To: design team
Subject: wind-up tin astronaut, project start

We are adding a wind-up walking robot in printed tin, in the form of an astronaut, to our range for adult collectors. They want a figure that looks right on a shelf and walks across a table when a friend winds it. We plan 20,000 a year.

What it must do:
- Walk upright on a smooth, level table, legs striding and arms swinging against them. One winding gives at least 1 m and at least 15 seconds; a dash of a few seconds looks wrong.
- Run on its spring alone, with no batteries.
- Wind by a loose key on a 3 mm square, so that our spare keys fit. Older hands will wind it: no more than 200 N mm at the key. The key must turn freely wherever the figure has stopped.
- Not topple on a surface tilted 8 degrees in any direction. It may move.
- Survive having its legs held at full wind.
- Survive being picked up by one arm: allow a 5 N pull.

Limits:
- No more than 230 mm tall and 155 mm wide, without the key, to suit the display box.
- No more than 260 g with its key.
- Dry indoor use.
- The print is what the buyer pays for. Nothing done after printing may scorch it or call for touching up.

We are a metal toy and novelty maker. In house we have presses, a tin printing line, injection moulding, automatic lathes, spot welding, painting and assembly benches. Our regular suppliers cover die casting, rubber, wire and strip forming, cold heading, gear cutting, plating, sintered parts, printed card, small electronics and standard hardware.

Please come back with a layout, the walking principle, a run-time estimate and a list of what must be tested on the first samples.

---

**Keeping a tall figure on narrow feet**

The figure stands 208 mm tall, and I estimate its centre of mass at 91 mm. Its feet are 27 mm wide on 30 mm centres, so each sole's inner edge is only 1.8 mm from the middle of the body.

A walker that lifts its feet would have to balance on one such foot. Its weight would then lie 1.8 mm outside that sole, and it would fall inward. So both feet stay on the table and shuffle. Each foot runs on two rollers, and the toe roller turns forward only. The foot that swings back locks and pushes the body on, while the other rolls ahead.

The rollers' outer edges are 20.5 mm from the middle, which gives 12 degrees sideways. The heel rollers stand 16 to 18 mm behind the weight at mid stride, which gives 10 to 11 degrees backward.

**A stride from a 3.1 mm crank**

Two cranks, half a turn apart, run in slots in two leg levers, above the hips. The crankshaft is 20.6 mm from the hip pivot, so a 3.1 mm throw swings each leg asin(3.1/20.6) = 8.6 degrees each way. At 80 mm of leg that is a 24 mm stroke.

The toe roller has 16 teeth, 2.65 mm apart at the rim. On average half a tooth is lost per step, so a crank turn carries the figure 2 × 24 − 2.65 = 45 mm.

A foot fixed to its leg would tip with it, and lift one roller by 38.5 × sin 8.6° = 5.8 mm. A plain ankle hinge cures that but lets the body pitch. I add a second bar, parallel to the lever and 14 mm behind it. It keeps sole and body level, and the weight stands between the two bars, which holds both on their pins.

A flat 0.6 mm bar with 0.1 mm of play could twist by 0.1/0.6, over 9 degrees. Both bars are therefore channels 11.3 mm wide with an eye in each cheek, which cuts the twist to about half a degree. The lever is 0.6 mm steel and the link 0.4 mm, both blanked and folded.

**Spring and gearing for one metre**

One 4:1 stage would give five turns × 4 × 45 mm = 0.9 m even if every turn were useful. Two stages, 48 to 12 and 24 to 12 teeth at module 0.5, give 8:1.

The spring is a 7 × 0.3 mm strip, about 750 mm long. Its rate is 2π × 206,000 × 7 × 0.3³/(12 × 750) = 27 N mm a turn, or 135 N mm at five turns. Stress is then 6 × 135/(7 × 0.3²) = 1,290 MPa, which calls for hardened spring strip.

At the cranks, 135/8 × 0.9² for the meshes × 0.85 for the pivots leaves 11.6 N mm. I estimate that the walk asks 2 N mm on average and 3.3 at most. The spring falls to 3.3 with about 1.5 turns left, so 3.5 turns are useful: 3.5 × 8 × 45 mm = 1.26 m.

**Slowing the walk**

At full wind the cranks have several times the torque they need, and the figure would dash. An air vane small enough for the 16.8 mm between the plates does almost nothing at low speed, and would need further gearing.

A star wheel at three times crank speed throws a weighted pallet to and fro instead. The pallet is 2 mm brass, for its density, and up to 34 mm across. I expect about 70 crank turns a minute at half wind.

**Clockwork between the leg levers**

Two 0.8 mm steel plates hold the whole gear train. All the bearings in a plate are pierced in one stroke, so the centre distances come from the tool and not from assembly. The pivots run oiled, with 0.1 mm of play; at these speeds rolling bearings would add nothing. Three pillars tie the plates, and one of them also anchors the spring.

Shafts, pins and pillars are cold headed, which suits small stepped parts at this volume. Pinions are hobbed on their shafts, so they cannot slip. Wheels, cranks, ratchet and click are blanked from strip. The only standard hardware is six DIN 6799 clips: four at the hips and two at the arms.

**Arms that follow the legs**

A second slot in each leg lever works a 19 mm lever on the arm's shaft, and swings the arm 14 degrees against the leg. The shaft runs in the shoulder pad and the motor plate. A clip behind the plate takes an outward pull on the arm, so the thin shoulder bears only loads across the shaft.

The winding arbor sits 16 mm behind the shoulder line, so that the key passes behind the right arm at any point of its swing. The key is long enough for its bow to turn outside the arm.

**Shells that leave the print alone**

Solder would burn the print. The shells are 0.22 mm tinplate, printed flat, blanked, drawn and joined by folded tabs. Head, arms and legs have lapped seams. The blanking punch meets the tin on its unprinted side, so the laps' burr lies inside, where it can't scratch a finger. The torso has a 1.7 mm flange, which its tabs fold round. Both arms use the same two halves, and so do both legs, which saves draw tools.

The soles are 0.3 mm coated steel pressed to a pan, with recesses that keep the boots' tabs from standing out below. Gloves and rollers are pressed in rubber: the gloves for their shape, the rollers for grip.

**Closing it only once**

The motor is built up on the right plate, the left plate is staked on, and the cranks are fitted. It is then oiled and run. The legs slide on the hip rods and the arms into the plates, and all are clipped. The torso's back goes on next, then the head, then the front. Folded tabs may break when they are reopened, so the mechanism must be tried before the torso is shut. There are no cables.

**Check against the brief**

- Height 230 mm: met, 208 mm.
- Width 155 mm: met, 138 mm over the cuffs.
- Mass 260 g: estimated at 200 to 230 g, to be weighed.
- One metre a winding: 1.26 m by calculation, to be tested.
- Fifteen seconds: I estimate 20 to 38 s, depending on the pallet's friction. The first motors must be timed.
- Spring alone: met, there is no battery.
- Arms against legs: met, 14 degrees each way.
- Key: met with the key as drawn. It has a 3 mm square and a clear path behind the arm, and the spring's 135 N mm at five turns leaves 65 of the 200 allowed for friction. That the spare keys fit isn't shown: to pass the arm they also need a 3.5 mm shank and 49 mm from mouth to bow. Their sizes must be compared before release, and keys that are too short or too thick replaced.
- No toppling at 8 degrees: 10 degrees or more from the estimated centre of mass, to be tested. Facing uphill it may roll back, as the heel rollers are free.
- Legs held at full wind: the crank pin sees 11.6/3.1 = 3.7 N at mid stride but more near the ends of the swing. That peak must be worked out for the pin, its rivet and the lever's slot, and then tested.
- 5 N on an arm: to be tested, above all where the rubber glove sits in its cuff.
- Print: no heat after printing, so no scorching. Whether it comes through the drawing, and the folding of the rims, without touching up is to be tested.
- Dry indoor use: met, the motor's steel is plated or blued, and oiled.
- 20,000 a year: met by press tools, heading and moulding.
- Safe to handle, which winding and lifting take for granted: missed, as fingers can reach bare tin edges.

Known trade-offs: there is no slip clutch, so a forced key strains the spring and its anchors. This stays open: what the spring's tang, eye and pillar bear must be calculated, and a slip clutch added if a hand at the key can exceed it. There is no stop lever. The motor cannot be serviced without opening tabs. The tinplate has bare cut edges at seams and hems, which limits the figure to adult collectors. They can cut an adult too, so before release the torso's flange and the open rims of torso, legs and boots must be folded over wherever a finger can reach them. The model doesn't have these folds. Still to be worked out are their width, how they pass the laps and the corners of the shoulder pads, and how they clear the legs, which swing 1 mm from the torso's openings. Trial pressings must then show that the printed tin takes the folds without splitting. Behind the arms the flange stays as it is, since a fold there would rub on the turning shoulders.

design.py (build123d, millimetres) builds the pieces and their assembly, and ends with product, the parts list, where each made piece names the folder of its shop programs. Its other words: bodies: what moves as one, the first standing still; joins: how the copies of a body hold; joints: a tree, each at 0 in the pose drawn; stops: copies that meet at the end of a range; loops: pins that close a linkage; couples: gears, screws, belts and cables; followers: pushed along until they touch; rolls: how it runs on the floor; springs: their two ends; order: each copy with the way it comes from, and how far; show: about six seconds of the product at work; along: threaded on before the wire is fixed; beside: lies by the product; pushed: stays until it is moved on; yearly: how many are made in a year; spec: the ratings, loads, sizes and flows of such a product; drives: what moves each axis. Part 1 of 2:

FILE: design.py
"""Wind-up tin astronaut: a ratchet-foot walker of drawn tinplate with a key-wound clockwork.

The spring turns two cranks, half a turn apart, which rock the slotted leg levers. A second bar in each leg keeps the
sole level; both bars are channels, with two eyes far apart on every pin, and the body's weight stands between them.
A pawl locks each toe roller against running back, so the foot that swings back pushes the body on.
The top of each leg lever swings the arm of its side the other way. The face looks along -y; +x is the figure's left.
"""
import functools
import math

from build123d import *


# ---- Axes, all along x; heights above the table
ANKLE_Z, HIP_Z, CRANK_Z, SHOULDER_Z, HEAD_Z = 9, 89, 109, 138, 190
FOOT_X = 15  # middle of each foot and of its leg lever
HIP_Y, LINK_Y = -5, 9  # the pivots of leg lever and parallel link; the body's weight, at y = 3, keeps both on their pins
THROW = 3.1  # swings each leg 8.6 degrees each way, a stroke of 24 at the foot
ARM_REACH = 19  # shoulder to the pin that the leg lever works: 14 degrees each way
CRANK_POSE = 16
LEG_LENGTH = HIP_Z - ANKLE_Z

# ---- Tinplate shells
TIN = 0.22
LAP, LAP_GAP, RIM_GAP = 1.6, 0.08, 0.1  # a lapped seam: the band's width, its play, and the play at the inner rim
FLANGE, FLANGE_R = 1.7, 1  # the torso's flanged seam, and the radius over which it is drawn
TAB_W, TAB_AT, TAB_DEEP, TAB_R = 3, 2.9, 1.6, 0.25  # a tab's width, its hook's place from the seam, depth and bend radius
SLOT_L, SLOT_W = 3.4, 0.6
SLOT_AT = TAB_AT - TIN / 2 - 0.08

# Torso rows: height, half width, depth in front, depth behind
TORSO = [(71.5, 20, 5, 9), (72.2, 25, 11, 15.5), (74, 28.7, 16.5, 20.5), (78, 31.5, 21.5, 24.8), (84, 33.4, 25.5, 27.4), (91, 34.4, 28, 28.4),
         (98, 34.7, 28.4, 28.4), (102, 34.3, 27.6, 28.6), (106, 33.5, 26.5, 29.2), (114, 33.5, 26.5, 30.2), (119, 33.9, 27.6, 30.2),
         (126, 34, 28.4, 29), (136, 33.6, 28.5, 28.4), (146, 32.2, 27.3, 27), (156, 28.5, 23.6, 23.4), (164, 23.5, 19.2, 19.2),
         (169.5, 17.5, 15.3, 15.3), (172, 12.5, 12, 12)]
TORSO_FULL = 2.2  # 2 would be an ellipse
TORSO_TABS = [(0, 71), (31, 76), (-31, 76), (35, 94), (-35, 94), (23, 165), (-23, 165)]
PAD_TABS = [(x, z) for x in (40, -40) for z in (128, 148)]  # the back's tabs, above and below each arm's shaft
PAD_R, PAD_X, PAD_EDGE, PAD_HOLE = 18.5, 38, 4, 4.3  # shoulder pads, drawn with the torso
HIP_HOLE = (10.6, 15.7)  # a leg's opening: half width and half length
HIP_APART = (2.4, 3.3)  # how far its halves are drawn out to the front and to the back: 1 clear of the leg at every step
KEYHOLE = 7

# Leg rows: height, half depth, half width
LEG = [(8, 16.2, 11.3), (14, 15.8, 11.3), (21, 14.9, 11), (30, 13.6, 10.3), (42, 12.4, 9.5), (53, 13.7, 9.7), (65, 15, 9.8), (73, 14.5, 9.4), (80, 13.4, 9.2), (86, 12.8, 9.1)]
LEG_TOP = 81.5
HEM = (13, 17.3, 6, 12.5)  # its height at the sides and over the rollers, and the depths between which it rises
LEG_TABS, LEG_LUGS = (67, 24), (77, 20)  # heights of the seam's tabs, and of the lever's lugs
LEG_BAND = 3.5  # the raised band along the leg's seam
LUG_W, LUG_ROOT, LUG_PROUD = 3, 5, 0.2  # a lug's tip, its width behind the shoulder, and how far it stands out of its slot

# Arm rows, from the shoulder's axis: middle x, middle z, radius, tilt of the section
WRIST, WRIST_TILT = (58.2, -48.3), 9
ARM_X = 41  # its end wall, beside the pad
ARM = [(ARM_X, 0, 10.8, 90), (41.5, 0, 11.9, 90), (43, 0, 12.4, 90), (46.9, -1, 12.3, 75), (50.6, -4.4, 11.9, 57), (52.8, -10.5, 10.9, 37), (53.7, -18, 10, 18), (54.6, -25.7, 9.8, 10),
       (55.9, -34, 10, 9), (56.9, -40.3, 9.9, 9), (57.3, -42.6, 11, 9), (57.7, -45.4, 11.2, 9), (58.1, -47.4, 10.3, 9), (*WRIST, 8.6, WRIST_TILT)]
SHOULDER_PLATE_X, SHOULDER_R, SHOULDER_LUGS = 42.4, 11.9, 7.6  # the plate behind that wall, and how far apart its two lugs stand in each half
BOSS_D, BOSS_H = 13, 2.2  # its bright boss, which stands through the wall
ARM_TABS = [(45, 12.2), (44.2, -21), (46.2, -36), (66.3, -36)]
CUFF_HOLE = (6, 7)  # half axes: oval, so that the glove can't turn

# Glove, from the middle of the cuff's end
PALM = [(-0.1, 0, 7, 7.6), (-3.5, 0, 6.4, 7.8), (-7.5, 0.2, 5, 8.2), (-10.5, 0.3, 3.6, 8), (-12, 0.4, 2.4, 7)]  # z, middle x, half thickness, half width
KNUCKLE, CURL_R, FINGER_R = (0.9, -10.5), 8, 2
FINGERS = [(-5.2, 66), (-1.8, 72), (1.6, 70), (5, 62)]  # y, degrees of curl
THUMB = ((-0.1, -4.6, -3.5), (-1.2, -8, -11.5), 2.3)
GLOVE_FLANGE = (7.8, 2)  # inside the cuff

# Helmet, from its centre
HEAD_R, VISOR_ANGLE, VISOR_BEAD, VISOR_RISE = 17.6, 44, 3, 0.6
NECK_R, COLLAR_R = 9, 12.5
HEAD_TABS = [(0, 18), (18, 0), (-18, 0)]

# ---- Foot, from the sole's underside
SOLE_Z, SOLE_T = 2.5, 0.3
ANKLE_Y = -3  # the leg's middle on the foot: the weight stands 18 ahead of the heel rollers, and tips over them at 11 degrees
SOLE_W, TOE_Y, HEEL_Y, HEEL_R = 26.4, -35.8, 27.6, 10
SOLE_H, SOLE_EDGE = 2.2, 1.5
RECESS_Y, RECESS_X, RECESS_W, RECESS_H = (-22, 13), 11.7, 4.2, 1.2
WINDOW_W, TOE_WINDOW, HEEL_WINDOW = 14.2, (-29.8, -14), (8.8, 23.5)
LIP_W, LIP_L, LIP_NOTCH = 6, 2, 6.1  # the sole's two lips, folded over the carrier
BOOT = [(SOLE_H, 0, 0), (4, 0.15, 0.5), (7, 0.5, 2.2), (10, 1.1, 5.2), (13, 2.3, 9.4), (15.2, 4.6, 13.6), (16.5, 7.3, 18)]  # z, inset, set-back of the toe
BOOT_RIM, BOOT_TAB = 1.5, (3.4, 3.3)
BOOT_SCOOP = [(4.5, 9, 8), (13, 14.3, 8), (18.7, 15.3), (18.7, 18)]  # half of the opening for the leg, seen from the side
ROLLER_D, ROLLER_W, ROLLER_BORE, ROLLER_TEETH, ROLLER_TOOTH = 13.5, 11, 1.9, 16, 0.8
ROLLER_Y = (-22, 16.5)
CARRIER_T, CARRIER_W, CARRIER_WEB = 0.6, 11.6, (-15, 8.8)  # sheet, width between the cheeks, the web's ends
PAWL_AT, PAWL_T, PAWL_W, PAWL_L, PAWL_CURL, PAWL_TAIL = (-12.4, 4.4), 0.5, CARRIER_W - 0.4, 5.5, 260, 0.6  # a flap between the cheeks; its weight keeps it on the toe roller
PAWL_TURN, PAWL_LIFT, PAWL_STOP = -25, 15, 3.5  # as it locks; so many degrees higher it meets a pin, so far along the flap, and can't turn over

# ---- Leg lever and parallel link: channels with the web in front and two cheeks
BAR_W = CARRIER_W - 0.3  # over the cheeks: the feet keep their track within 1.3, and the boots pass 2.9 apart
LEVER_T, LEVER_WEB, LINK_T, LINK_WEB = 0.6, 4.2, 0.4, 3.4  # sheet, and how far the web's face lies ahead of the pivots
BAR_BEND, WEB_CLEAR = 1.5, 5  # inner radius in thicknesses; the webs end so far above the ankle
BAR_WINDOW_W, BAR_WINDOWS = 5, [(-21, 18), (-42, 18), (-62, 16)]  # in the webs: middle below the hip, length
JOGGLE, JOGGLE_Z = 2.4, 6  # the lever's cheeks step in so far to pass the crank, so far above the hip
LEVER_CHEEK = [(0.6, -72, 4), (3, -16, 0), (3, -7, 3), (7.6, 3, 4), (8.9, 24, 8), (6.2, 34.3, 3), (0, 34.3, 3), (0.6, 15, 10)]  # its rear edge from shin to top, and down the front
ROD_D, ROD_BODY, EYE_R = 3, 3.6, 3.1  # the hip rods, their shoulders between the plates, and the link's eye on them
HIP_CLIP, ARM_CLIP = (1.9, 4.5, 0.5), (1.5, 4, 0.4)  # DIN 6799: groove, outside, thickness

# ---- Clockwork
STEEL = 0.8  # plates and wheels
PLATE_X = 8.4  # inner face of each plate
PIN_D, PLAY, SHAKE = 2, 0.1, 0.15  # pivots, their play across and along
SHAFT_D, SPIGOT_D = 2.5, 1.6
KNURL, RELIEF = 0.09, 0.05  # a knurl stands so much over its hole, and the plain shaft beside it is so much under
SEAT_KNURL, RIM_W, RIM_H = 0.05, 0.4, 0.3  # a wheel's knurled seat over its hole, and the rim that is staked over the wheel
MODULE, SHIFT, BACKLASH = 0.5, 0.3, 0.05  # pinions are shifted out, wheels in
MAIN_TEETH, PINION_TEETH, WHEEL_TEETH, STAR_PINION_TEETH = 48, 12, 24, 8  # 1:8 to the cranks, 1:3 on to the star wheel
PINION_W, PINION_SEAT = 3.7, 4
MAIN_X, SECOND_X, GOVERNOR_X, STAR_X, PALLET_X = -0.6, -3.9, -5.7, -7.4, -7.75  # the -x face of each wheel
ARBOR_AT = (16, 116)  # so far back that the key passes behind the right arm at every step
STAR_BEARING = 120  # direction from the crankshaft to the star wheel
STAR_TEETH, STAR_R, STAR_FLANK, STAR_SEAT, TIP_R = 8, 5.7, 25, 3, 0.3  # the flanks lean so far off the radius
PALLET_D, PALLET_T, PALLET_R = 9.3, 2, 17  # 810 g mm2: it holds the walk to about 70 rpm at half wind, 110 at full
PALLET_TOP, PALLET_DROP = 9.3, 6  # its top, and its rim's centre below the spindle: it swings clear of the arm's clip and the spring's pillar
NOSE_AT, NOSE_FACES = 5, (50, 42)  # the noses reach 0.7 into the star; their faces lean so far off its radius, and the teeth push 42 degrees off dead centre
ARBOR_D, ARBOR_BODY, ARBOR_JOURNAL, ARBOR_PIVOT, ARBOR_END = 6, 4.6, 4, 3.2, -27.5
CORE_D, TANG_SLOT, TANG_L, TANG_R = 5.6, 0.5, 5.2, 0.6  # the spring's core and the slot sawn through it; the spring's tang, and its bend
KEY_AF, KEY_SOCKET, KEY_DEEP, KEY_R, KEY_LEAD = 3, 3.1, 7, 0.4, 0.7  # a winding square of 3 mm; its point and the key's mouth find each other from 1 mm aside
RATCHET_TEETH, RATCHET_R, RATCHET_ROOT, RATCHET_T, RATCHET_SEAT = 12, 5.5, 4.5, 1.5, 5
CLICK_AT, CLICK_T, CLICK_EYE, CLICK_HUMP = (8.3, -48), 1.2, 2.3, (-2, 0.8)  # its pivot, sheet and eye; the place and radius of the hump that the spring presses
LEAF_T, LEAF_W, LEAF_R, LEAF_AT, LEAF_TIP = 0.2, CLICK_T + PLAY, 8.2, (150, 55), 4.4  # the click's leaf spring: its eye and fulcrum in degrees; its straight tip runs 2.4 past the hump
CLICK_PRELOAD = 20  # degrees by which that spring is bent further than it sits
SPRING_T, SPRING_W, SPRING_PITCH, SPRING_HALF_TURNS = 0.3, 7, 0.65, 30  # 750 long: 27 N mm a turn, 135 at five turns, when the strip bears 1300 MPa
SPRING_BEARING = 106  # direction from the arbor to the spring's pillar, which also ties the plates beside the shoulders
PILLAR_D, PILLARS = 3, [(20, 97), (-10, 106)]
PLATE = [(-10, 84.8, 3), (13, 84.8, 3), (24.5, 91, 0), (24.5, 136, 0), (5, 142, 4), (-4.5, 142, 4), (-14.3, 106, 4)]
OIL_WINDOWS = [((0.5, 98), 10), ((12.5, 96.5), 8), ((17.5, 106), 9), ((6, 122), 11), ((18.5, 125.5), 8)]  # place and diameter
MOUNT_Z, MOUNT_Y, MOUNT_W = (95, 132), 27.4, 8  # two feet on each plate, with tabs through the torso's back
CRANK_X, CRANK_R, CRANK_T = 9.9, 5.6, 1  # the arm levers are of the same sheet
CRANK_JOURNAL, CRANK_BODY, CRANK_HEAD = 3, 3.6, 3.1
SQUARE, ARM_SQUARE, SQUARE_R = 2, 2.5, 0.3  # the riveted squares of crankshaft and arm shafts
CRANK_PIN_L, CRANK_COLLAR = 3.5, (3, 0.5)  # the collar's diameter and length
ARM_LEVER_X, ARM_LEVER_W, ARM_SHAFT_D = 19.3, 6.5, 4

KEY_D, KEY_HEAD, KEY_SHANK, KEY_L = 5, 10, 3.5, 54  # the bow turns outside the arm
BOW_T, BOW_R, BOW_SPAN, BOW_GRIP = 1, 7.5, 15, 5
KEY_LIES = (-22, 64)


def polar(radius, degrees, centre=(0, 0)):
    return centre[0] + radius * math.cos(math.radians(degrees)), centre[1] + radius * math.sin(math.radians(degrees))


def bearing(a, b):
    return math.degrees(math.atan2(b[1] - a[1], b[0] - a[0]))


def walk(start, heading, steps):
    """The edges of a bent wire or strip, and the centre of its last bend. A step is a length, or (degrees to the left, radius)."""
    edges, here, centre = [], start, None
    for step in steps:
        if isinstance(step, tuple):
            turn, radius = step
            side = math.copysign(90, turn)
            centre = polar(radius, heading + side, here)
            middle, there = (polar(radius, heading - side + turn * k, centre) for k in (0.5, 1))
            edges.append(Edge.make_three_point_arc(here, middle, there))
            heading += turn
        else:
            there = polar(step, heading, here)
            edges.append(Edge.make_line(here, there))
        here = there
    return edges, centre


PLAIN_D = SHAFT_D - RELIEF
HOLE_D = PIN_D + PLAY
HIP_AT, LINK_AT, CRANK_AT, SHOULDER_AT = (HIP_Y, HIP_Z), (LINK_Y, HIP_Z), (0, CRANK_Z), (0, SHOULDER_Z)
FIRST_CENTRES, SECOND_CENTRES = MODULE * (MAIN_TEETH + PINION_TEETH) / 2, MODULE * (WHEEL_TEETH + PINION_TEETH) / 2
ARBOR_REACH = math.dist(CRANK_AT, ARBOR_AT)
SECOND_AT = polar(SECOND_CENTRES, bearing(CRANK_AT, ARBOR_AT) - math.degrees(math.acos((SECOND_CENTRES**2 + ARBOR_REACH**2 - FIRST_CENTRES**2) / (2 * SECOND_CENTRES * ARBOR_REACH))), CRANK_AT)
STAR_AT = polar(MODULE * (WHEEL_TEETH + STAR_PINION_TEETH) / 2, STAR_BEARING, CRANK_AT)
PALLET_AT = polar(PALLET_D, 90, STAR_AT)
RATCHET_X, CLICK_X = MAIN_X - PLAY - RATCHET_T, MAIN_X - PLAY / 2 - CLICK_T
COLLAR_X = (MAIN_X + STEEL + PLAY, PLATE_X - SPRING_W - 0.2)  # the arbor's collar, between main wheel and spring
SPRING_X = PLATE_X - 0.1 - SPRING_W / 2

# The mainspring's strip: a tang through the arbor's slot, a spiral of half turns, and an eye for the pillar
SPRING_START, TANG_BEND_AT = (-TANG_L / 2, 0), (TANG_L / 2, -TANG_R)
SPRING_STEPS = [TANG_L, (bearing((0, 0), TANG_BEND_AT) - 90, TANG_R), *[(-180, math.hypot(*TANG_BEND_AT) + TANG_R + k * SPRING_PITCH / 2) for k in range(SPRING_HALF_TURNS)],
                8, *[(140, PILLAR_D / 2 + SPRING_T / 2 + 0.025)] * 2]
SPRING_EYE = walk(SPRING_START, 0, SPRING_STEPS)[1]
ARBOR_TURN = SPRING_BEARING - bearing((0, 0), SPRING_EYE)
PILLARS_AT = [polar(math.hypot(*SPRING_EYE), SPRING_BEARING, ARBOR_AT), *PILLARS]

# The click's spring stands on edge, as high as the rivets' shanks: its tip on the click's hump, then under one rivet, and an eye round another
LEAF_EYE_R = (PIN_D + LEAF_T) / 2 + 0.05
LEAF_START = (LEAF_R, -LEAF_TIP)
LEAF_STEPS = [LEAF_TIP, (LEAF_AT[0], LEAF_R), *[(-135, LEAF_EYE_R)] * 2]
RIVETS_AT = [polar(*CLICK_AT), polar(LEAF_R + LEAF_EYE_R, LEAF_AT[0]), polar(LEAF_R + (PIN_D + LEAF_T) / 2, LEAF_AT[1])]


# ---- Outlines
def outline(corners):
    """A face from corners (x, y) or (x, y, radius)."""
    points, ends = [Vector(c[0], c[1]) for c in corners], []
    for k, p in enumerate(points):
        radius = corners[k][2] if len(corners[k]) > 2 else 0
        a, b = (points[k - 1] - p).normalized(), (points[(k + 1) % len(points)] - p).normalized()
        half = math.radians(a.get_angle(b)) / 2
        ends.append((p + a * (radius / math.tan(half)), p + (a + b).normalized() * (radius / math.sin(half) - radius), p + b * (radius / math.tan(half))) if radius else (p, None, p))
    edges = []
    for (a, middle, b), (following, _, _) in zip(ends, ends[1:] + ends[:1]):
        edges += [Edge.make_three_point_arc(a, middle, b)] if middle else []
        edges += [Edge.make_line(b, following)] if (following - b).length > 1e-6 else []
    face = Face(Wire(edges))
    return face if face.normal_at().Z > 0 else -face


def strip(start, heading, steps, thickness):
    """The section of a bent strip whose middle follows the steps."""
    sides = []
    for left in (thickness / 2, -thickness / 2):
        sides.append(walk(polar(left, heading + 90, start), heading, [(s[0], s[1] - left * math.copysign(1, s[0])) if isinstance(s, tuple) else s for s in steps])[0])
    face = Face(Wire([*sides[0], *sides[1], Edge.make_line(sides[0][0] @ 0, sides[1][0] @ 0), Edge.make_line(sides[0][-1] @ 1, sides[1][-1] @ 1)]))
    return face if face.normal_at().Z > 0 else -face


def unfolded(steps):
    return [sum(math.radians(abs(s[0])) * s[1] if isinstance(s, tuple) else s for s in steps)]


def oval(half_width, half_length, apart):
    """An ellipse whose halves are drawn apart along y: the room that a swinging leg needs."""
    ends = [Edge.make_ellipse(half_length, half_width, Plane((0, side * apart, 0), x_dir=(0, side, 0), z_dir=(0, 0, 1)), -90, 90) for side in (1, -1)]
    return Face(Wire([*ends, *(Edge.make_line((x, -apart), (x, apart)) for x in (half_width, -half_width))]))


def tip_radius(teeth, shift):
    return MODULE * (teeth / 2 + 1 + shift)


def gear(teeth, shift):
    """Involute teeth of 20 degrees, the first on +x."""
    angle, pitch = math.radians(20), MODULE * teeth / 2
    base, tip, root = pitch * math.cos(angle), tip_radius(teeth, shift), pitch - MODULE * (1.25 - shift)
    at_base = (MODULE * (math.pi / 2 + 2 * shift * math.tan(angle)) - BACKLASH) / (2 * pitch) + math.tan(angle) - angle
    half = lambda r: math.degrees(at_base - math.tan(a := math.acos(min(base / r, 1))) + a)
    flank, edges = [max(base, root), (max(base, root) + tip) / 2, tip], []
    for k in range(teeth):
        middle, step = 360 * k / teeth, 360 / teeth
        for side in (-1, 1):
            edges.append(Edge.make_three_point_arc(*(polar(r, middle + side * half(r)) for r in flank)))
            edges += [Edge.make_line(polar(root, middle + side * half(root)), polar(base, middle + side * half(root)))] if base > root else []
        edges.append(Edge.make_line(polar(tip, middle - half(tip)), polar(tip, middle + half(tip))))
        edges.append(Edge.make_line(polar(root, middle + half(root)), polar(root, middle + step - half(root))))
    face = Face(Wire(edges))
    return face if face.normal_at().Z > 0 else -face


def saw_teeth(teeth, tip, root, land):
    """Ratchet teeth whose steep faces look clockwise, the first on +x."""
    return outline([polar(r, 360 * (k + part) / teeth) for k in range(teeth) for r, part in ((root, 0), (tip, 0), (tip, land))])


def stepped(start, steps, lead=0.2):
    """Half the section (r, z) of a pin along z: (diameter, length) from start, with a lead-in at both ends."""
    points, z = [], start
    for diameter, length in steps:
        points += [(diameter / 2, z), (diameter / 2, z := z + length)]
    points = [p for k, p in enumerate(points) if k in (0, len(points) - 1) or not points[k - 1][0] == p[0] == points[k + 1][0]]
    (r0, z0), (r1, z1) = points[0], points[-1]
    return [(0, z0), (r0 - lead, z0), (r0, z0 + lead), *points[1:-1], (r1, z1 - lead), (r1 - lead, z1), (0, z1)]


def between(sizes, places):
    return stepped(places[0], [(d, b - a) for d, a, b in zip(sizes, places, places[1:])])


def tail(diameter, blank, area=None, head=None):
    """A riveted tail as (diameter, length): a flat head as set, or the same metal still straight."""
    head, high = head or 1.5 * diameter, 0.4
    return (diameter, math.pi / 4 * head**2 * high / (area or math.pi / 4 * diameter**2)) if blank else (head, high)


def wheel_seat(hole, body, start, blank):
    """Diameters and places of a knurled seat that begins at start, after the rim that is staked over its wheel, or the same metal still standing."""
    seat, rim = hole + SEAT_KNURL, hole + 2 * RIM_W
    high = RIM_H * (rim**2 - body**2) / (seat**2 - body**2) if blank else RIM_H
    return [seat if blank else rim, seat], [start - high, start]


def pin(section):
    with BuildPart() as part:
        with BuildSketch(Plane.XZ):
            add(outline(section))
        revolve(axis=Axis.Z)
    return part.part


def flats(across, radius, start, end):
    """What comes off a round pin to leave a square."""
    with BuildPart() as waste:
        with BuildSketch(Plane.XY.offset(start)):
            Circle(ARBOR_D)
            RectangleRounded(across, across, radius, mode=Mode.SUBTRACT)
        extrude(amount=end - start)
    return waste.part


def groove(clip, start):
    """For a clip, as (diameter, from, to)."""
    return clip[0], start, start + clip[2] + 0.05


def ring(diameter, start, end):
    """What comes off a round pin to leave a groove."""
    with BuildPart() as waste:
        with BuildSketch(Plane.XY.offset(start)):
            Circle(ARBOR_D)
            Circle(diameter / 2, mode=Mode.SUBTRACT)
        extrude(amount=end - start)
    return waste.part


def e_clip(bore, outside, thickness):
    """DIN 6799, open toward +x."""
    with BuildPart() as clip:
        with BuildSketch():
            Circle(outside / 2)
            Circle(bore / 2, mode=Mode.SUBTRACT)
            Rectangle(outside, 0.85 * bore, align=(Align.MIN, Align.CENTER), mode=Mode.SUBTRACT)
        extrude(amount=thickness)
    return clip.part


def make_hip_clip():
    return e_clip(*HIP_CLIP)


def make_arm_clip():
    return e_clip(*ARM_CLIP)


# ---- Bodies of the shells. Each is the half on the -y side of its seam, grown by so much square to its surface.
def through(rows, count):
    """Rows at even steps, on curves that pass through the given ones and never overshoot them."""
    steps = [math.dist(a, b) for a, b in zip(rows, rows[1:])]
    rates = [[(v - u) / h for u, v in zip(a, b)] for a, b, h in zip(rows, rows[1:], steps)]
    slopes = [rates[0], *([2 * p * q / (p + q) if p * q > 0 else 0 for p, q in zip(a, b)] for a, b in zip(rates, rates[1:])), rates[-1]]
    out = []
    for i in range(count):
        s, k = i * sum(steps) / (count - 1), 0
        while k < len(steps) - 1 and s > steps[k]:
            s, k = s - steps[k], k + 1
        t, h = s / steps[k], steps[k]
        out.append([(1 + 2 * t) * (1 - t) ** 2 * a + t * (1 - t) ** 2 * h * p + t * t * (3 - 2 * t) * b + t * t * (t - 1) * h * q for a, b, p, q in zip(rows[k], rows[k + 1], slopes[k], slopes[k + 1])])
    return out


def ribs(rows, count, grow):
    """Sections from rows (x0, z0, x1, z1, crown): the two points on the seam, and the height between them."""
    rows, out = [(Vector(r[0], 0, r[1]), Vector(r[2], 0, r[3]), r[4]) for r in through(rows, count)], []
    for k, (a, b, crown) in enumerate(rows):
        (a0, b0, crown0), (a1, b1, crown1) = rows[max(k - 1, 0)], rows[min(k + 1, count - 1)]
        across, run = (b - a).normalized(), (a1 + b1 - a0 - b0) / 2
        along = (run - across * run.dot(across)).normalized()
        slopes = [math.atan2(-(a1 - a0).dot(across), (a1 - a0).dot(along)), math.atan2((b1 - b0).dot(across), (b1 - b0).dot(along)), math.atan2(crown1 - crown0, run.dot(along))]
        shift = {0: -grow, count - 1: grow}.get(k, -grow * math.sin((slopes[0] + slopes[1]) / 2))
        wide = [(grow + shift * math.sin(s)) / math.cos(s) for s in slopes]
        out.append((a + along * shift - across * wide[0], b + along * shift + across * wide[1], crown + wide[2]))
    return out


def half_form(rows, count, grow, full=2.0):
    wires, turns = [], [math.pi * k / 10 for k in range(11)]
    for a, b, crown in ribs(rows, count, grow):
        points = [(a + b) / 2 + ((a - b) / 2 * math.cos(t) - Vector(0, crown * math.sin(t), 0)) / (abs(math.cos(t)) ** full + abs(math.sin(t)) ** full) ** (1 / full) for t in turns]
        wires.append(Wire([Edge.make_spline(points, [Vector(0, -crown, 0), Vector(0, crown, 0)], parameters=turns, scale=False)]))
    skin = Shell.make_loft(wires).face()
    *sides, first, last = skin.edges().sort_by(lambda e: -(e @ 0.5).Y)
    chords = [Edge.make_line(e @ 0, e @ 1) for e in (first, last)]
    return Solid(Shell([skin, Face(Wire([first, chords[0]])), Face(Wire([last, chords[1]])), Face(Wire([*sides, *chords]))]))


@functools.cache
def torso_form(grow, back=False):
    """About the hip's height."""
    rows = [(-half, z - HIP_Z, half, z - HIP_Z, depths[back]) for z, half, *depths in TORSO]
    with BuildPart() as form:
        add(half_form(rows, 44, grow, TORSO_FULL))
        with BuildSketch(Plane.XZ):  # shoulder pads
            with Locations((0, SHOULDER_Z - HIP_Z)):
                pad = Rectangle(2 * (PAD_X + grow), PAD_R + grow, align=(Align.CENTER, Align.MIN))
            fillet(pad.vertices().group_by(Axis.Y)[-1], PAD_EDGE + grow)
        revolve(axis=Axis((0, 0, SHOULDER_Z - HIP_Z), (1, 0, 0)), revolution_arc=180)
    return form.part


@functools.cache
def flange_blend(grow):
    """The radius between the torso's wall and its flange: outside (grow 0) or inside (grow -TIN)."""
    sections = [(FLANGE_R - (FLANGE_R - grow) * u, (FLANGE_R - grow) * v - FLANGE_R - TIN) for u, v in ((1.1, -0.1), (0.71, 0.71), (-0.1, 1.1))]
    return Solid.make_loft([seam(torso_form(round(out, 3))).outer_wire().translate((0, y, 0)) for out, y in sections])


@functools.cache
def torso_side(grow, back):
    return torso_form(grow, back).fuse(flange_blend(grow))


@functools.cache
def leg_form(grow):
    """About the hip's height, with y across the body; x runs from toe to heel."""
    return half_form([(-deep, z - HIP_Z, deep, z - HIP_Z, wide) for z, deep, wide in LEG], 16, grow)


@functools.cache
def arm_form(grow):
    return half_form([(*polar(-r, tilt, (x, z)), *polar(r, tilt, (x, z)), r) for x, z, r, tilt in ARM], 56, grow)


@functools.cache
def head_form(grow, visor=True):
    """A ball on a collar, with a groove below it for the torso's neck."""
    groove = TORSO[-1][0] - TIN / 2 - HEAD_Z
    with BuildPart() as form:
        with BuildSketch():
            Circle(HEAD_R + grow)
            if visor:  # the raised rim round the face
                with Locations(polar(HEAD_R + VISOR_RISE - VISOR_BEAD, VISOR_ANGLE - 90)):
                    Circle(VISOR_BEAD + grow)
            Rectangle(2 * HEAD_R, 2 * HEAD_R, align=(Align.MIN, Align.MAX), mode=Mode.INTERSECT)
        revolve(axis=Axis.Y)
        with BuildSketch(Plane.XZ):
            add(outline([(0, -4), (0, groove - 5 - grow), (NECK_R + 2 + grow, groove - 5 - grow), (NECK_R + 2 + grow, groove - 2.4 + 0.414 * grow, 1 + grow),
                         (NECK_R - 0.4 + 1.414 * grow, groove, 1 - grow), (COLLAR_R + grow, groove + COLLAR_R - NECK_R + 0.4 - 0.414 * grow, 2 + grow), (COLLAR_R + grow, -4)]))
        revolve(axis=Axis.Z, revolution_arc=-180)
    return form.part


def sole_outline(inset, toe=None):
    half, front = SOLE_W / 2 - inset, TOE_Y + (inset if toe is None else toe)
    return outline([(-half, front, half), (half, front, half), (half, HEEL_Y - inset, HEEL_R - inset), (-half, HEEL_Y - inset, HEEL_R - inset)])


def shoe(z, inset, toe):
    half, radius, heel = SOLE_W / 2 - inset, HEEL_R - inset, HEEL_Y - inset
    ball = TOE_Y + toe + half
    edges = walk((half, ball), 90, [heel - radius - ball, (90, radius), 2 * (half - radius), (90, radius), heel - radius - ball, (180, half)])[0]
    return Wire(edges).translate((0, 0, z))


@functools.cache
def boot_form(grow):
    """Above the sole's rim."""
    rows, wires = through(BOOT, 22), []
    for k, (z, inset, toe) in enumerate(rows):
        below, above = rows[max(k - 1, 0)], rows[min(k + 1, len(rows) - 1)]
        side, front = (math.atan2(above[i] - below[i], above[0] - below[0]) for i in (1, 2))
        rise = {0: 0, len(rows) - 1: grow}.get(k, grow * math.sin(side))
        wires.append(shoe(z + rise, *(v - (grow - rise * math.sin(s)) / math.cos(s) for v, s in ((inset, side), (toe, front)))))
    return Solid.make_loft(wires)


# ---- Seams
def seam(form):
    return form.faces().filter_by(Plane.XZ).sort_by(Axis.Y)[-1]


def seam_places(form, spots):
    """A plane on the seam at each spot (x, z): its x points outward, its y across the seam."""
    face, places = seam(form), []
    for x, z in spots:
        edge = min(face.edges(), key=lambda e: e.distance_to((x, 0, z)))
        point = edge.closest_points(Vertex(x, 0, z))[0]
        out = edge.tangent_at(point).cross(Vector(0, 1, 0))
        out *= -1 if face.is_inside(point + out * 0.5, 1e-3) else 1
        places.append(Plane(point, x_dir=out, z_dir=out.cross(Vector(0, 1, 0))))
    return places


def band(form, grow, reach, width=LAP + TIN):
    """The lap that steps out over the other half's rim: its outside (grow 0) or inside (grow -TIN)."""
    start = LAP - width - grow
    return Solid.extrude(seam(form(round(LAP_GAP + TIN + grow, 3))).translate((0, start, 0)), (0, reach - start, 0))


def lap_places(form, spots):
    """For each spot a plane on the seam that looks out along x or z, as the slot's punch does, and the seam's way through it."""
    places = []
    for place, (x, z) in zip(seam_places(form, spots), spots):
        out = max((Vector(v) for v in ((1, 0, 0), (-1, 0, 0), (0, 0, 1), (0, 0, -1))), key=place.x_dir.dot)
        square = out.cross(Vector(0, 1, 0))
        run = place.z_dir / place.z_dir.dot(square)
        places.append((Plane(place.origin + run * (Vector(x, 0, z) - place.origin).dot(square), x_dir=out, z_dir=square), run))
    return places


def tabs(places, start, heading, steps, blank, width=TAB_W):
    section = strip(start, heading, unfolded(steps) if blank else steps, TIN)
    return [Solid.extrude((place * section).translate(run * -width / 2), run * width) for place, run in places]


def lap_tabs(places, blank):
    """Tabs on the lap, hooked into slots of the other half."""
    middle, bend = LAP_GAP + TIN / 2 - 0.02, TAB_R + TIN / 2
    return tabs(places, (middle, LAP), 90, [TAB_AT - LAP - bend, (90, bend), middle + TAB_DEEP - bend], blank)


def lap_slots(places):
    corner = Location((-3, SLOT_AT, -SLOT_L / 2))
    return [Solid.make_box(4, SLOT_W, SLOT_L).locate(place.location * corner) for place, run in places]


def slab(x0, x1, y0, y1, z0, z1):
    return Solid.make_box(x1 - x0, y1 - y0, z1 - z0, Plane((x0, y0, z0)))


def over_half(form, width=LAP + TIN):
    with BuildPart() as half:
        add([form(0), band(form, 0, LAP, width)])
        add(form(-TIN).fuse(band(form, -TIN, LAP + 1, width)), mode=Mode.SUBTRACT)
    return half.part


def under_half(form):
    with BuildPart() as half:
        add(form(0).mirror(Plane.XZ))
        add(form(-TIN).mirror(Plane.XZ), mode=Mode.SUBTRACT)
        add(slab(-100, 100, -1, RIM_GAP, -100, 100), mode=Mode.SUBTRACT)
    return half.part


# ---- Torso and head
def neck_hole(back):
    """Its corners take the head's lap, which keeps the head from turning."""
    with BuildSketch() as hole:
        Circle(NECK_R + 0.2)
        with Locations((0, (LAP - TIN) / 2 * (-1 if back else 1))):
            Rectangle(2 * (NECK_R + TIN + 0.35), LAP + TIN + 0.4)
    return hole.face()


def collar_room():
    """The flange ends beside the head's collar."""
    return slab(-PAD_X, PAD_X, -2, 2, TORSO[-1][0] - HIP_Z + 0.05, TORSO[-1][0] - HIP_Z + 2 * FLANGE)


@functools.cache
def torso_half(back):
    """On the -y side, with its flange, the notches for legs, neck and arm shafts."""
    top = TORSO[-1][0] - HIP_Z
    with BuildPart() as half:
        add(torso_side(0, back))
        extrude(seam(torso_form(FLANGE)), TIN, dir=(0, -1, 0))
        add(torso_side(-TIN, back), mode=Mode.SUBTRACT)
        with BuildSketch():
            with Locations((FOOT_X, 0), (-FOOT_X, 0)):
                add(oval(*HIP_HOLE, HIP_APART[back]))
        extrude(amount=TORSO[0][0] - HIP_Z - 3, mode=Mode.SUBTRACT)
        with BuildSketch(Plane.XY.offset(top - 1)):
            add(neck_hole(back))
        extrude(amount=4, mode=Mode.SUBTRACT)
        add(collar_room(), mode=Mode.SUBTRACT)
        with BuildSketch(Plane.YZ):
            with Locations((0, SHOULDER_Z - HIP_Z)):
                Circle(PAD_HOLE / 2)
        extrude(amount=PAD_X + 3, both=True, mode=Mode.SUBTRACT)
    return half.part


def flange_tabs(spots, blank):
    """Folded round the other half's flange."""
    places = [(place, place.z_dir) for place in seam_places(torso_form(FLANGE), [(x, z - HIP_Z) for x, z in spots])]
    return tabs(places, (-0.4, -TIN / 2), 0, [0.5, (180, TIN + 0.01), FLANGE - 0.6], blank)


def make_torso_front(blank=False):
    with BuildPart() as front:
        add([torso_half(False), *flange_tabs(TORSO_TABS, blank)])
    return front.part


MOUNT_SLOTS = [(side * (PLATE_X + STEEL / 2 + 0.1), z - HIP_Z) for side in (1, -1) for z in MOUNT_Z]
MOUNT_SLOT = (STEEL + 0.4, TAB_W + 0.2)


def make_torso_back(blank=False):
    with BuildPart() as back:
        add([part.mirror(Plane.XZ) for part in (torso_half(True), *flange_tabs(PAD_TABS, blank))])
        with BuildSketch(Plane.XZ):  # for the motor's tabs
            with Locations(*MOUNT_SLOTS):
                Rectangle(*MOUNT_SLOT)
        extrude(amount=-MOUNT_Y - 3, mode=Mode.SUBTRACT)
        with BuildSketch(Plane.YZ):
            with Locations((ARBOR_AT[0], ARBOR_AT[1] - HIP_Z)):
                Circle(KEYHOLE / 2)
        extrude(amount=-PAD_X, mode=Mode.SUBTRACT)
    return back.part


def neck_trim():
    return slab(-20, 20, -20, 20, -40, TORSO[-1][0] - HEAD_Z - 4)


def head_places():
    return lap_places(head_form(0), HEAD_TABS)


def plain_head(grow):
    return head_form(grow, False)


def make_head_front(blank=False):
    with BuildPart() as front:
        add(over_half(head_form))
        add(neck_trim(), mode=Mode.SUBTRACT)
        add(lap_tabs(head_places(), blank))
    return front.part


def make_head_back():
    with BuildPart() as back:
        add(under_half(plain_head))
        add([neck_trim(), *lap_slots(head_places())], mode=Mode.SUBTRACT)
    return back.part


# ---- Arms. Both are the same two halves; the right one is turned round, so its lap lies behind.
WRIST_PLANE = Plane((WRIST[0], 0, WRIST[1])).rotated((0, -WRIST_TILT, 0))
BOSS_X = SHOULDER_PLATE_X - BOSS_H
BOSS_HOLE = BOSS_D + 2 * (ARM_X + TIN + PLAY - BOSS_X)
SHOULDER_SLOT = (STEEL + PLAY, LUG_W + PLAY)
SHOULDER_SLOTS = [(SHOULDER_PLATE_X + STEEL / 2, side * SHOULDER_LUGS / 2) for side in (1, -1)]


def arm_places():
    return lap_places(arm_form(0), ARM_TABS)


def arm_trim():
    """The hole for the shoulder plate's boss, the slots for its lugs, and the cuff's hole."""
    with BuildPart() as waste:
        with BuildSketch(Plane.YZ.offset(ARM_X - 1)):
            Circle(BOSS_HOLE / 2)
        extrude(amount=1 + TIN + 0.02)
        with BuildSketch(Plane.XZ):
            with Locations(*SHOULDER_SLOTS):
                Rectangle(*SHOULDER_SLOT)
        extrude(amount=15, both=True)
        with BuildSketch(WRIST_PLANE):
            Ellipse(*CUFF_HOLE)
        extrude(amount=1, both=True)
    return waste.solids()


def make_arm_lap_half(blank=False):
    with BuildPart() as half:
        add(over_half(arm_form))
        add(arm_trim(), mode=Mode.SUBTRACT)
        add(lap_tabs(arm_places(), blank))
    return half.part


def make_arm_slot_half():
    with BuildPart() as half:
        add(under_half(arm_form))
        add([*arm_trim(), *lap_slots(arm_places())], mode=Mode.SUBTRACT)
    return half.part


@functools.cache
def make_left_glove():
    """The fingers curl toward -x, the thumb lies toward -y."""
    groove = (PALM[0][0], TIN + 0.1)
    root, tip, radius = Vector(THUMB[0]), Vector(THUMB[1]), THUMB[2]
    curl = Axis((KNUCKLE[0] - CURL_R, 0, KNUCKLE[1]), (0, 1, 0))
    with BuildPart() as glove:
        for z, x, thick, wide in PALM:
            with BuildSketch(Plane.XY.offset(z)):
                with Locations((x, 0)):
                    Ellipse(thick, wide)
        loft()
        with BuildSketch(Plane.XY.offset(groove[0])):  # the wrist, in the cuff's hole
            Ellipse(CUFF_HOLE[0] - 0.1, CUFF_HOLE[1] - 0.1)
        extrude(amount=groove[1] - groove[0])
        with BuildSketch(Plane.XY.offset(groove[1])):
            Circle(GLOVE_FLANGE[0])
        extrude(amount=GLOVE_FLANGE[1])
        for y, angle in FINGERS:
            with BuildSketch(Plane.XY.offset(KNUCKLE[1])):
                with Locations((KNUCKLE[0], y)):
                    Circle(FINGER_R)
            revolve(axis=curl, revolution_arc=angle)
            for turn in (0, -angle):
                x, z = polar(CURL_R, turn, (curl.position.X, KNUCKLE[1]))
                with Locations((x, y, z)):
                    Sphere(FINGER_R + 0.08)
        with BuildSketch(Plane(root, z_dir=tip - root)):
            Circle(radius)
        extrude(amount=(tip - root).length)
        with Locations(tip):
            Sphere(radius + 0.08)
    return glove.part


def make_right_glove():
    with BuildPart() as glove:
        add(make_left_glove().mirror(Plane.YZ))
    return glove.part


def shoulder_outline():
    with BuildSketch() as flat:
        with Locations((0, SHOULDER_LUGS / 2), (0, -SHOULDER_LUGS / 2)):
            Rectangle(4 * SHOULDER_R, LUG_W)
        Circle(ARM[2][2] + LUG_PROUD, mode=Mode.INTERSECT)
        Circle(SHOULDER_R)
    return flat.face()


def make_shoulder_plate():
    """Lies behind the arm's end wall, with two lugs in each half."""
    with BuildPart() as plate:
        extrude(shoulder_outline(), STEEL, dir=(0, 0, 1))
        for level, mode in ((STEEL, Mode.ADD), (0, Mode.SUBTRACT)):  # the boss
            with Locations((0, 0, level)):
                Cone(BOSS_D / 2 + BOSS_H, BOSS_D / 2, BOSS_H, align=(Align.CENTER, Align.CENTER, Align.MIN), mode=mode)
        with BuildSketch():
            RectangleRounded(ARM_SQUARE, ARM_SQUARE, SQUARE_R)
        extrude(amount=STEEL + BOSS_H, mode=Mode.SUBTRACT)
    return plate.part


SQUARE_D, ARM_SQUARE_D = (math.sqrt(2) * (af - 2 * SQUARE_R) + 2 * SQUARE_R - 0.01 for af in (SQUARE, ARM_SQUARE))  # over the corners
SQUARE_AREA, ARM_SQUARE_AREA = (af**2 - (4 - math.pi) * SQUARE_R**2 for af in (SQUARE, ARM_SQUARE))


def lever_rim(blank):
    """The corners of the lever's square as (diameter, length): riveted over the lever, or still standing."""
    shank, high = math.pi / 4 * PLAIN_D**2, 0.3
    return (ARM_SQUARE_D, high * (math.pi / 4 * ARM_SHAFT_D**2 - shank) / (ARM_SQUARE_AREA - shank)) if blank else (ARM_SHAFT_D, high)


ARM_GROOVE = groove(ARM_CLIP, PLATE_X - PLAY - ARM_CLIP[2] - 0.05)


def arm_shaft_section(blank):
    pivot, collar, rim = ARM_GROOVE[1] - 1, PAD_X - TIN - 2 * SHAKE, lever_rim(blank)
    places = [pivot, PLATE_X + STEEL + SHAKE, ARM_LEVER_X - rim[1], ARM_LEVER_X, ARM_LEVER_X + CRANK_T, collar - 1, collar, BOSS_X, BOSS_X + STEEL]
    sizes = [PIN_D, PLAIN_D, rim[0], ARM_SQUARE_D, ARM_SHAFT_D, ARM_SHAFT_D + 2, ARM_SHAFT_D, ARM_SQUARE_D]
    return stepped(pivot, [*((d, b - a) for d, a, b in zip(sizes, places, places[1:])), tail(ARM_SQUARE_D, blank, ARM_SQUARE_AREA)])


def arm_squares(blank):
    """For the shoulder plate and for the lever; in the blank they run on over the metal that is riveted."""
    ends = [(BOSS_X, BOSS_X + STEEL + 2 * blank), (ARM_LEVER_X - blank * lever_rim(True)[1], ARM_LEVER_X + CRANK_T)]
    return [(ARM_SQUARE, SQUARE_R, *end) for end in ends]


def make_arm_shaft(blank=False):
    """Runs in the pad and in the motor's plate, behind which a clip takes a pull on the arm; the shoulder plate and the lever are each riveted on a square."""
    with BuildPart() as shaft:
        add(pin(arm_shaft_section(blank)))
        add([ring(*ARM_GROOVE), *(flats(*square) for square in arm_squares(blank))], mode=Mode.SUBTRACT)
    return shaft.part


def make_arm_lever():
    """Hangs in line with the arm; a crank pin in its end runs in the leg lever's upper slot."""
    with BuildPart() as lever:
        with BuildSketch():
            SlotCenterPoint((0, -ARM_REACH / 2), (0, 0), ARM_LEVER_W)
            RectangleRounded(ARM_SQUARE, ARM_SQUARE, SQUARE_R, mode=Mode.SUBTRACT)
            with Locations((0, -ARM_REACH)):
                Circle(SPIGOT_D / 2, mode=Mode.SUBTRACT)
        extrude(amount=CRANK_T)
    return lever.part


# ---- Legs. Both are the same two halves, the lap on the outer one.
def leg_size(z):
    """Half depth and half width at that height."""
    return min(through(LEG, 200), key=lambda r: abs(r[0] - z))[1:]


def leg_places():
    return lap_places(leg_form(0), [(side * leg_size(z)[0], z - HIP_Z) for z in LEG_TABS for side in (1, -1)])


def hem_outline():
    """What is cut away below the hem, seen from the side."""
    low, high, near, far = HEM[0] - HIP_Z, HEM[1] - HIP_Z, HEM[2], HEM[3]
    return Plane.XZ * outline([(-20, -HIP_Z), (20, -HIP_Z), (20, high), (far, high, 4), (near, low, 6), (-near, low, 6), (-far, high, 4), (-20, high)])


LUG_SLOTS, LUG_SLOT = [(0, z - HIP_Z) for z in LEG_LUGS], (LEVER_T + SHAKE, LUG_W + SHAKE)


def leg_trim():
    """Hem, top, and the slots for the lever's lugs."""
    with BuildPart() as waste:
        extrude(hem_outline(), 20, both=True)
        add(slab(-20, 20, -20, 20, LEG_TOP - HIP_Z, 10))
        with BuildSketch(Plane.XZ):
            with Locations(*LUG_SLOTS):
                Rectangle(*LUG_SLOT)
        extrude(amount=20, both=True)
    return waste.solids()


def make_leg_outer_half(blank=False):
    with BuildPart() as half:
        add(over_half(leg_form, LEG_BAND))
        add(leg_trim(), mode=Mode.SUBTRACT)
        add(lap_tabs(leg_places(), blank))
    return half.part


def make_leg_inner_half():
    with BuildPart() as half:
        add(under_half(leg_form))
        add([*leg_trim(), *lap_slots(leg_places())], mode=Mode.SUBTRACT)
    return half.part


# The bars are drawn about their hip pivot, with x across the body. A cheek begins at its root, where the bend from the web ends.
WEB_ENDS = (WEB_CLEAR - LEG_LENGTH, EYE_R)
LEVER_ROOT, LINK_ROOT = ((1 + BAR_BEND) * t - web for t, web in ((LEVER_T, LEVER_WEB), (LINK_T, LINK_WEB)))
LEVER_BEND = (BAR_BEND + 0.5) * LEVER_T
LUG_Y = -HIP_Y - LEVER_BEND  # the lugs bend outward here, and lie in the leg's middle
JOGGLE_STEPS = [(45, LEVER_BEND), math.sqrt(2) * JOGGLE - (2 * math.sqrt(2) - 2) * LEVER_BEND, (-45, LEVER_BEND)]
CRANK_WAY, ARM_WAY = bearing(HIP_AT, CRANK_AT), bearing(HIP_AT, SHOULDER_AT)  # the lever's two slots, at mid stride


def bar_windows():
    with BuildSketch() as windows:
        for z, length in BAR_WINDOWS:
            with Locations((0, z)):
                SlotOverall(length, BAR_WINDOW_W, rotation=90)
    return windows.faces()


def bar_web(thickness, web):
    """With both bends, and its windows."""
    bend, side = (BAR_BEND + 0.5) * thickness, (BAR_W - thickness) / 2
    with BuildPart() as part:
        with BuildSketch(Plane.XY.offset(WEB_ENDS[0])):
            add(strip((-side, thickness / 2 + bend - web), -90, [(90, bend), 2 * (side - bend), (90, bend)], thickness))
        extrude(amount=WEB_ENDS[1] - WEB_ENDS[0])
        with BuildSketch(Plane.XZ):
            add(bar_windows())
        extrude(amount=web, mode=Mode.SUBTRACT)
    return part.part


def ankle_eye(root):
    return [(root, root - LEG_LENGTH, -root), (-root, root - LEG_LENGTH, -root), (-root, 2 - LEG_LENGTH, 3)]


def lever_cheek():
    """Seen from the side, with the fingers that carry the lugs."""
    with BuildSketch() as cheek:
        add(outline([*ankle_eye(LEVER_ROOT), *LEVER_CHEEK, (LEVER_ROOT, JOGGLE_Z, 4)]))
        for z in LEG_LUGS:
            with Locations((0, z - HIP_Z)):
                Rectangle(LUG_Y, LUG_ROOT, align=(Align.MIN, Align.CENTER))
        Circle(ROD_D / 2, mode=Mode.SUBTRACT)
        with Locations((0, -LEG_LENGTH)):
            Circle(HOLE_D / 2, mode=Mode.SUBTRACT)
        for way, middle, length in ((CRANK_WAY, math.dist(HIP_AT, CRANK_AT), 2 * THROW + 0.8), (ARM_WAY, math.dist(HIP_AT, SHOULDER_AT) - ARM_REACH + 0.5, 1.8)):
            with Locations(polar(middle, way)):
                SlotCenterToCenter(length, HOLE_D, rotation=way, mode=Mode.SUBTRACT)
    return cheek.face()


def lug_reach(z):
    """From the leg's middle to a lug's shoulder, inside the shell, and to its tip."""
    return min(leg_size(z + k * LUG_ROOT / 2)[1] for k in (1, -1)) - TIN - 0.03, leg_size(z)[1] + LUG_PROUD


def make_leg_lever():
    """The same for both legs: the crank pin runs in the inner cheek, the arm's pin in the outer. Four lugs stand in the leg's shell."""
    side = (BAR_W - LEVER_T) / 2
    with BuildPart() as lever:
        with BuildSketch(Plane.XZ):  # a cheek seen from the front
            add(strip((side, JOGGLE_Z - 2 * LEG_LENGTH), 90, [2 * LEG_LENGTH, *JOGGLE_STEPS, LEG_LENGTH], LEVER_T))
        extrude(amount=20, both=True)
        with BuildSketch(Plane.YZ):
            add(lever_cheek())
        extrude(amount=BAR_W, mode=Mode.INTERSECT)
        for z in LEG_LUGS:
            shoulder, tip = lug_reach(z)
            with BuildSketch(Plane.XY.offset(z - HIP_Z)):
                add(strip((side, LUG_Y), 90, [(-90, LEVER_BEND), shoulder - side - LEVER_BEND], LEVER_T))
            extrude(amount=LUG_ROOT / 2, both=True)
            with Locations(((shoulder + tip) / 2, -HIP_Y, z - HIP_Z)):
                Box(tip - shoulder, LEVER_T, LUG_W)
        mirror(about=Plane.YZ)
        add(bar_web(LEVER_T, LEVER_WEB))
    return lever.part


def link_cheek():
    """The upper eye runs into the cheek at 45 degrees, above the leg's rim, which rises along the link as the leg swings back."""
    neck = -math.sqrt(2) * EYE_R
    with BuildSketch() as cheek:
        add(outline([*ankle_eye(LINK_ROOT), (0, WEB_ENDS[0] + 3, 4), (0, neck, 2), (EYE_R, neck + EYE_R, EYE_R), (EYE_R, EYE_R, EYE_R), (LINK_ROOT, EYE_R)]))
        Circle(ROD_D / 2, mode=Mode.SUBTRACT)
        with Locations((0, -LEG_LENGTH)):
            Circle(HOLE_D / 2, mode=Mode.SUBTRACT)
    return cheek.face()


def make_parallel_link():
    with BuildPart() as link:
        with BuildSketch(Plane.YZ.offset(BAR_W / 2)):
            add(link_cheek())
        extrude(amount=-LINK_T)
        mirror(about=Plane.YZ)
        add(bar_web(LINK_T, LINK_WEB))
    return link.part


CLIP_X = FOOT_X + BAR_W / 2 + 0.05
ROD_GROOVES = [groove(HIP_CLIP, start) for start in (CLIP_X, -CLIP_X - HIP_CLIP[2] - 0.05)]
ROD_KNURLS, ROD_END = [(-PLATE_X - STEEL, -PLATE_X), (PLATE_X, PLATE_X + STEEL)], ROD_GROOVES[0][2] + 1
ROD_SECTION = between([ROD_D - PLAY, ROD_D + KNURL, ROD_BODY, ROD_D + KNURL, ROD_D - PLAY], [-ROD_END, *ROD_KNURLS[0], *ROD_KNURLS[1], ROD_END])

def make_hip_rod():
    """Both plates are pressed on its knurls, up to the shoulders; the bars hang on its ends, behind clips."""
    with BuildPart() as rod:
        add(pin(ROD_SECTION))
        add([ring(*seat) for seat in ROD_GROOVES], mode=Mode.SUBTRACT)
    return rod.part


# ---- Feet
def sole_form(grow, rim=SOLE_H):
    """The pan, with four recesses for the boot's tabs."""
    with BuildPart() as form:
        extrude(sole_outline(-grow).translate((0, 0, -grow)), rim + grow, dir=(0, 0, 1))
        fillet(form.edges().group_by(Axis.Z)[0], SOLE_EDGE + grow)
        with BuildSketch(Plane.XY.offset(RECESS_H - grow)):
            with Locations(*[(side * (RECESS_X + 4), y) for side in (1, -1) for y in RECESS_Y]):
                SlotCenterToCenter(8, RECESS_W - 0.93 * grow)
        extrude(amount=-RECESS_H - 0.1, taper=-40, mode=Mode.SUBTRACT)
    return form.part


LIP_STEPS = [(180, (CARRIER_T + SOLE_T) / 2), LIP_L]


def window(ends, lip, blank):
    """Corners of a roller's window. lip: the end (0 or 1) where the lip stands, which lies flat in the blank."""
    half, root, far = WINDOW_W / 2, ends[lip], ends[1 - lip]
    tip = root + math.copysign(unfolded(LIP_STEPS)[0], far - root)
    tongue = [(LIP_W / 2, root), (LIP_W / 2, tip), (-LIP_W / 2, tip), (-LIP_W / 2, root)] if blank else []
    return [(-half, root, 0.6), (-half, far, 0.6), (half, far, 0.6), (half, root, 0.6), *tongue]


def make_sole(blank=False):
    with BuildPart() as sole:
        add(sole_form(0))
        add(sole_form(-SOLE_T, SOLE_H + 1), mode=Mode.SUBTRACT)
        with BuildSketch():
            add([outline(window(TOE_WINDOW, 1, blank)), outline(window(HEEL_WINDOW, 0, blank))])
        extrude(amount=1, both=True, mode=Mode.SUBTRACT)
        if not blank:
            with BuildSketch(Plane.YZ):
                add(strip((HEEL_WINDOW[0], SOLE_T / 2), 0, LIP_STEPS, SOLE_T))
                add(strip((TOE_WINDOW[1], SOLE_T / 2), 180, [(-LIP_STEPS[0][0], LIP_STEPS[0][1]), LIP_L], SOLE_T))
            extrude(amount=LIP_W / 2, both=True)
    return sole.part


def boot_body(grow, rim):
    """With the skirt that steps out round the sole."""
    skirt = sole_outline(-LAP_GAP - TIN - grow).translate((0, 0, rim))
    return boot_form(grow).fuse(Solid.extrude(skirt, (0, 0, SOLE_H + TIN + grow - rim)))


def scoop_outline():
    return Plane.YZ * Pos(ANKLE_Y, 0) * outline([*BOOT_SCOOP, *((-y, *rest) for y, *rest in reversed(BOOT_SCOOP))])


def make_boot(blank=False):
    width, length = BOOT_TAB
    middle, bend = SOLE_W / 2 + LAP_GAP + TIN / 2, BOOT_RIM - RECESS_H + TIN / 2 - 0.1
    places = [(Plane((side * middle, y, BOOT_RIM), x_dir=(side, 0, 0), z_dir=(0, side, 0)), Vector(0, side, 0)) for side in (1, -1) for y in RECESS_Y]
    steps = [0.1, (90, bend), length - bend]
    with BuildPart() as boot:
        add(boot_body(0, BOOT_RIM))
        add(boot_body(-TIN, 0), mode=Mode.SUBTRACT)
        extrude(scoop_outline(), SOLE_W, both=True, mode=Mode.SUBTRACT)
        for tab in tabs(places, (0, 0), 90, steps, blank, width):
            tip = tab.edges().filter_by(lambda e: abs(e.length - TIN) < 1e-6).sort_by(lambda e: e.center().Z if blank else abs(e.center().X))[:2]
            add(tab.fillet(width / 2 - 0.1, tip))
    return boot.part


AXLE_Z, PIN_Z = ROLLER_D / 2 - SOLE_Z, ANKLE_Z - SOLE_Z
PAWL_BEND = HOLE_D / 2 + PAWL_T / 2
STOP_AT = polar(PAWL_STOP, 180 + PAWL_TURN - PAWL_LIFT, polar(PAWL_BEND + (PAWL_T + PIN_D) / 2, 90 + PAWL_TURN - PAWL_LIFT, PAWL_AT))
FOOT_PINS = [(ANKLE_Y + HIP_Y, PIN_Z), (ANKLE_Y + LINK_Y, PIN_Z), PAWL_AT, STOP_AT]  # ankle, link, pawl, and the pawl's stop
CHEEK_FOOT = SOLE_T + 2 * CARRIER_T  # where the bend ends
CHEEK = [(CARRIER_WEB[1], CHEEK_FOOT), (ROLLER_Y[1] + 3, CHEEK_FOOT, 2.5), (ROLLER_Y[1] + 3, AXLE_Z + 2.5, 2.5), (FOOT_PINS[1][0] + 5, AXLE_Z + 2.5, 3), (FOOT_PINS[1][0] + 2, PIN_Z + 2.5),
         (FOOT_PINS[0][0], PIN_Z + 2.5, 3), (STOP_AT[0] - 1.6, STOP_AT[1] + 2.8, 2.5), (STOP_AT[0] - 4.5, AXLE_Z + 2.5, 2), (ROLLER_Y[0] - 3, AXLE_Z + 2.5, 2.5), (ROLLER_Y[0] - 3, CHEEK_FOOT, 2.5),
         (CARRIER_WEB[0], CHEEK_FOOT)]


def cheek_holes(side):
    """(y, z, diameter): the pins come in from +x and are riveted in the other cheek; the axles run in both."""
    return [*((y, z, HOLE_D if side > 0 else SPIGOT_D) for y, z in FOOT_PINS), *((y, AXLE_Z, HOLE_D) for y in ROLLER_Y)]


def make_roller_carrier():
    bend = 1.5 * CARRIER_T
    with BuildPart() as carrier:
        with BuildSketch(Plane.XZ.offset(-CARRIER_WEB[1])):
            add(strip((-(CARRIER_W + CARRIER_T) / 2, CHEEK_FOOT), -90, [(90, bend), CARRIER_W - 2 * CARRIER_T, (90, bend)], CARRIER_T))
        extrude(amount=CARRIER_WEB[1] - CARRIER_WEB[0])
        with BuildSketch():  # a notch for the sole's front lip
            with Locations((0, TOE_WINDOW[1])):
                Rectangle(LIP_NOTCH, 3, align=(Align.CENTER, Align.MAX))
        extrude(amount=CHEEK_FOOT, mode=Mode.SUBTRACT)
        for side in (1, -1):
            with BuildSketch(Plane.YZ.offset(side * CARRIER_W / 2)):
                add(outline(CHEEK[1:-1]))
                for y, z, diameter in cheek_holes(side):
                    with Locations((y, z)):
                        Circle(diameter / 2, mode=Mode.SUBTRACT)
            extrude(amount=side * CARRIER_T)
    return carrier.part


def foot_pin_section(blank):
    end = tail(SPIGOT_D, blank)
    return stepped(-CARRIER_W / 2 - CARRIER_T - end[1], [end, (SPIGOT_D, CARRIER_T), (PIN_D, CARRIER_W + CARRIER_T), (3.6, 0.8)])


def make_foot_pin(blank=False):
    return pin(foot_pin_section(blank))


AXLE_END = CARRIER_W / 2 + CARRIER_T + 0.6
AXLE_SECTION = stepped(-AXLE_END, [(PIN_D, 2 * AXLE_END), (3.6, 0.8)])
AXLE_KNURL = (1 - ROLLER_W / 2, ROLLER_W / 2 - 1)


def make_axle():
    """Pushed through both cheeks and the roller, which grips its knurl."""
    return pin(AXLE_SECTION)


def roller(face):
    """Hard rubber, cored from both ends, with a little draft from its middle."""
    with BuildPart() as wheel:
        extrude(face, ROLLER_W / 2, dir=(0, 0, 1), taper=0.6)
        with BuildSketch(Plane.XZ):
            add(outline([(2.3, 1, 0.4), (4.3, 1, 0.4), (4.4, ROLLER_W / 2), (2.2, ROLLER_W / 2)]))
        revolve(axis=Axis.Z, mode=Mode.SUBTRACT)
        mirror(about=Plane.XY)
        Cylinder(ROLLER_BORE / 2, ROLLER_W, mode=Mode.SUBTRACT)
    return wheel.part


def make_toe_roller():
    return roller(saw_teeth(ROLLER_TEETH, ROLLER_D / 2, ROLLER_D / 2 - ROLLER_TOOTH, 0.2))


def make_heel_roller():
    return roller(Face(Wire.make_circle(ROLLER_D / 2)))


def make_foot_pawl():
    """About its pin; the flap points along -x."""
    with BuildPart() as pawl:
        with BuildSketch():
            add(strip((-PAWL_L, PAWL_BEND), 0, [PAWL_L, (-PAWL_CURL, PAWL_BEND), PAWL_TAIL], PAWL_T))
        extrude(amount=PAWL_W / 2, both=True)
    return pawl.part


# ---- Clockwork
def motor_plate(arbor_hole, way, blank):
    """Its heights count from the hips. way: the side to which its two tabs are folded."""
    rear, feet = PLATE[2][0], []
    for z in MOUNT_Z:
        feet += [(rear, z - MOUNT_W / 2), (MOUNT_Y, z - MOUNT_W / 2), (MOUNT_Y, z + MOUNT_W / 2), (rear, z + MOUNT_W / 2)]
    steps = [(90 * way, STEEL), 2]
    bearings = [(ARBOR_AT, arbor_hole + PLAY), (CRANK_AT, CRANK_JOURNAL + PLAY), *((at, HOLE_D) for at in (SECOND_AT, STAR_AT, PALLET_AT, SHOULDER_AT))]
    seats = [(HIP_AT, ROD_D), (LINK_AT, ROD_D), *((at, PIN_D) for at in PILLARS_AT)]
    with BuildPart() as plate:
        with BuildSketch():
            add(outline([(y, z - HIP_Z, *r) for y, z, *r in [*PLATE[:2], *feet[1:-1], *PLATE[3:]]]))
            for (y, z), diameter in [*bearings, *seats, *OIL_WINDOWS]:
                with Locations((y, z - HIP_Z)):
                    Circle(diameter / 2, mode=Mode.SUBTRACT)
        extrude(amount=STEEL)
        for z in MOUNT_Z:
            with BuildSketch(Plane.XZ.offset(HIP_Z - z)):
                add(strip((MOUNT_Y, STEEL / 2), 0, unfolded(steps) if blank else steps, STEEL))
            extrude(amount=TAB_W / 2, both=True)
    return plate.part


def make_left_motor_plate(blank=False):
    return motor_plate(ARBOR_PIVOT, 1, blank)
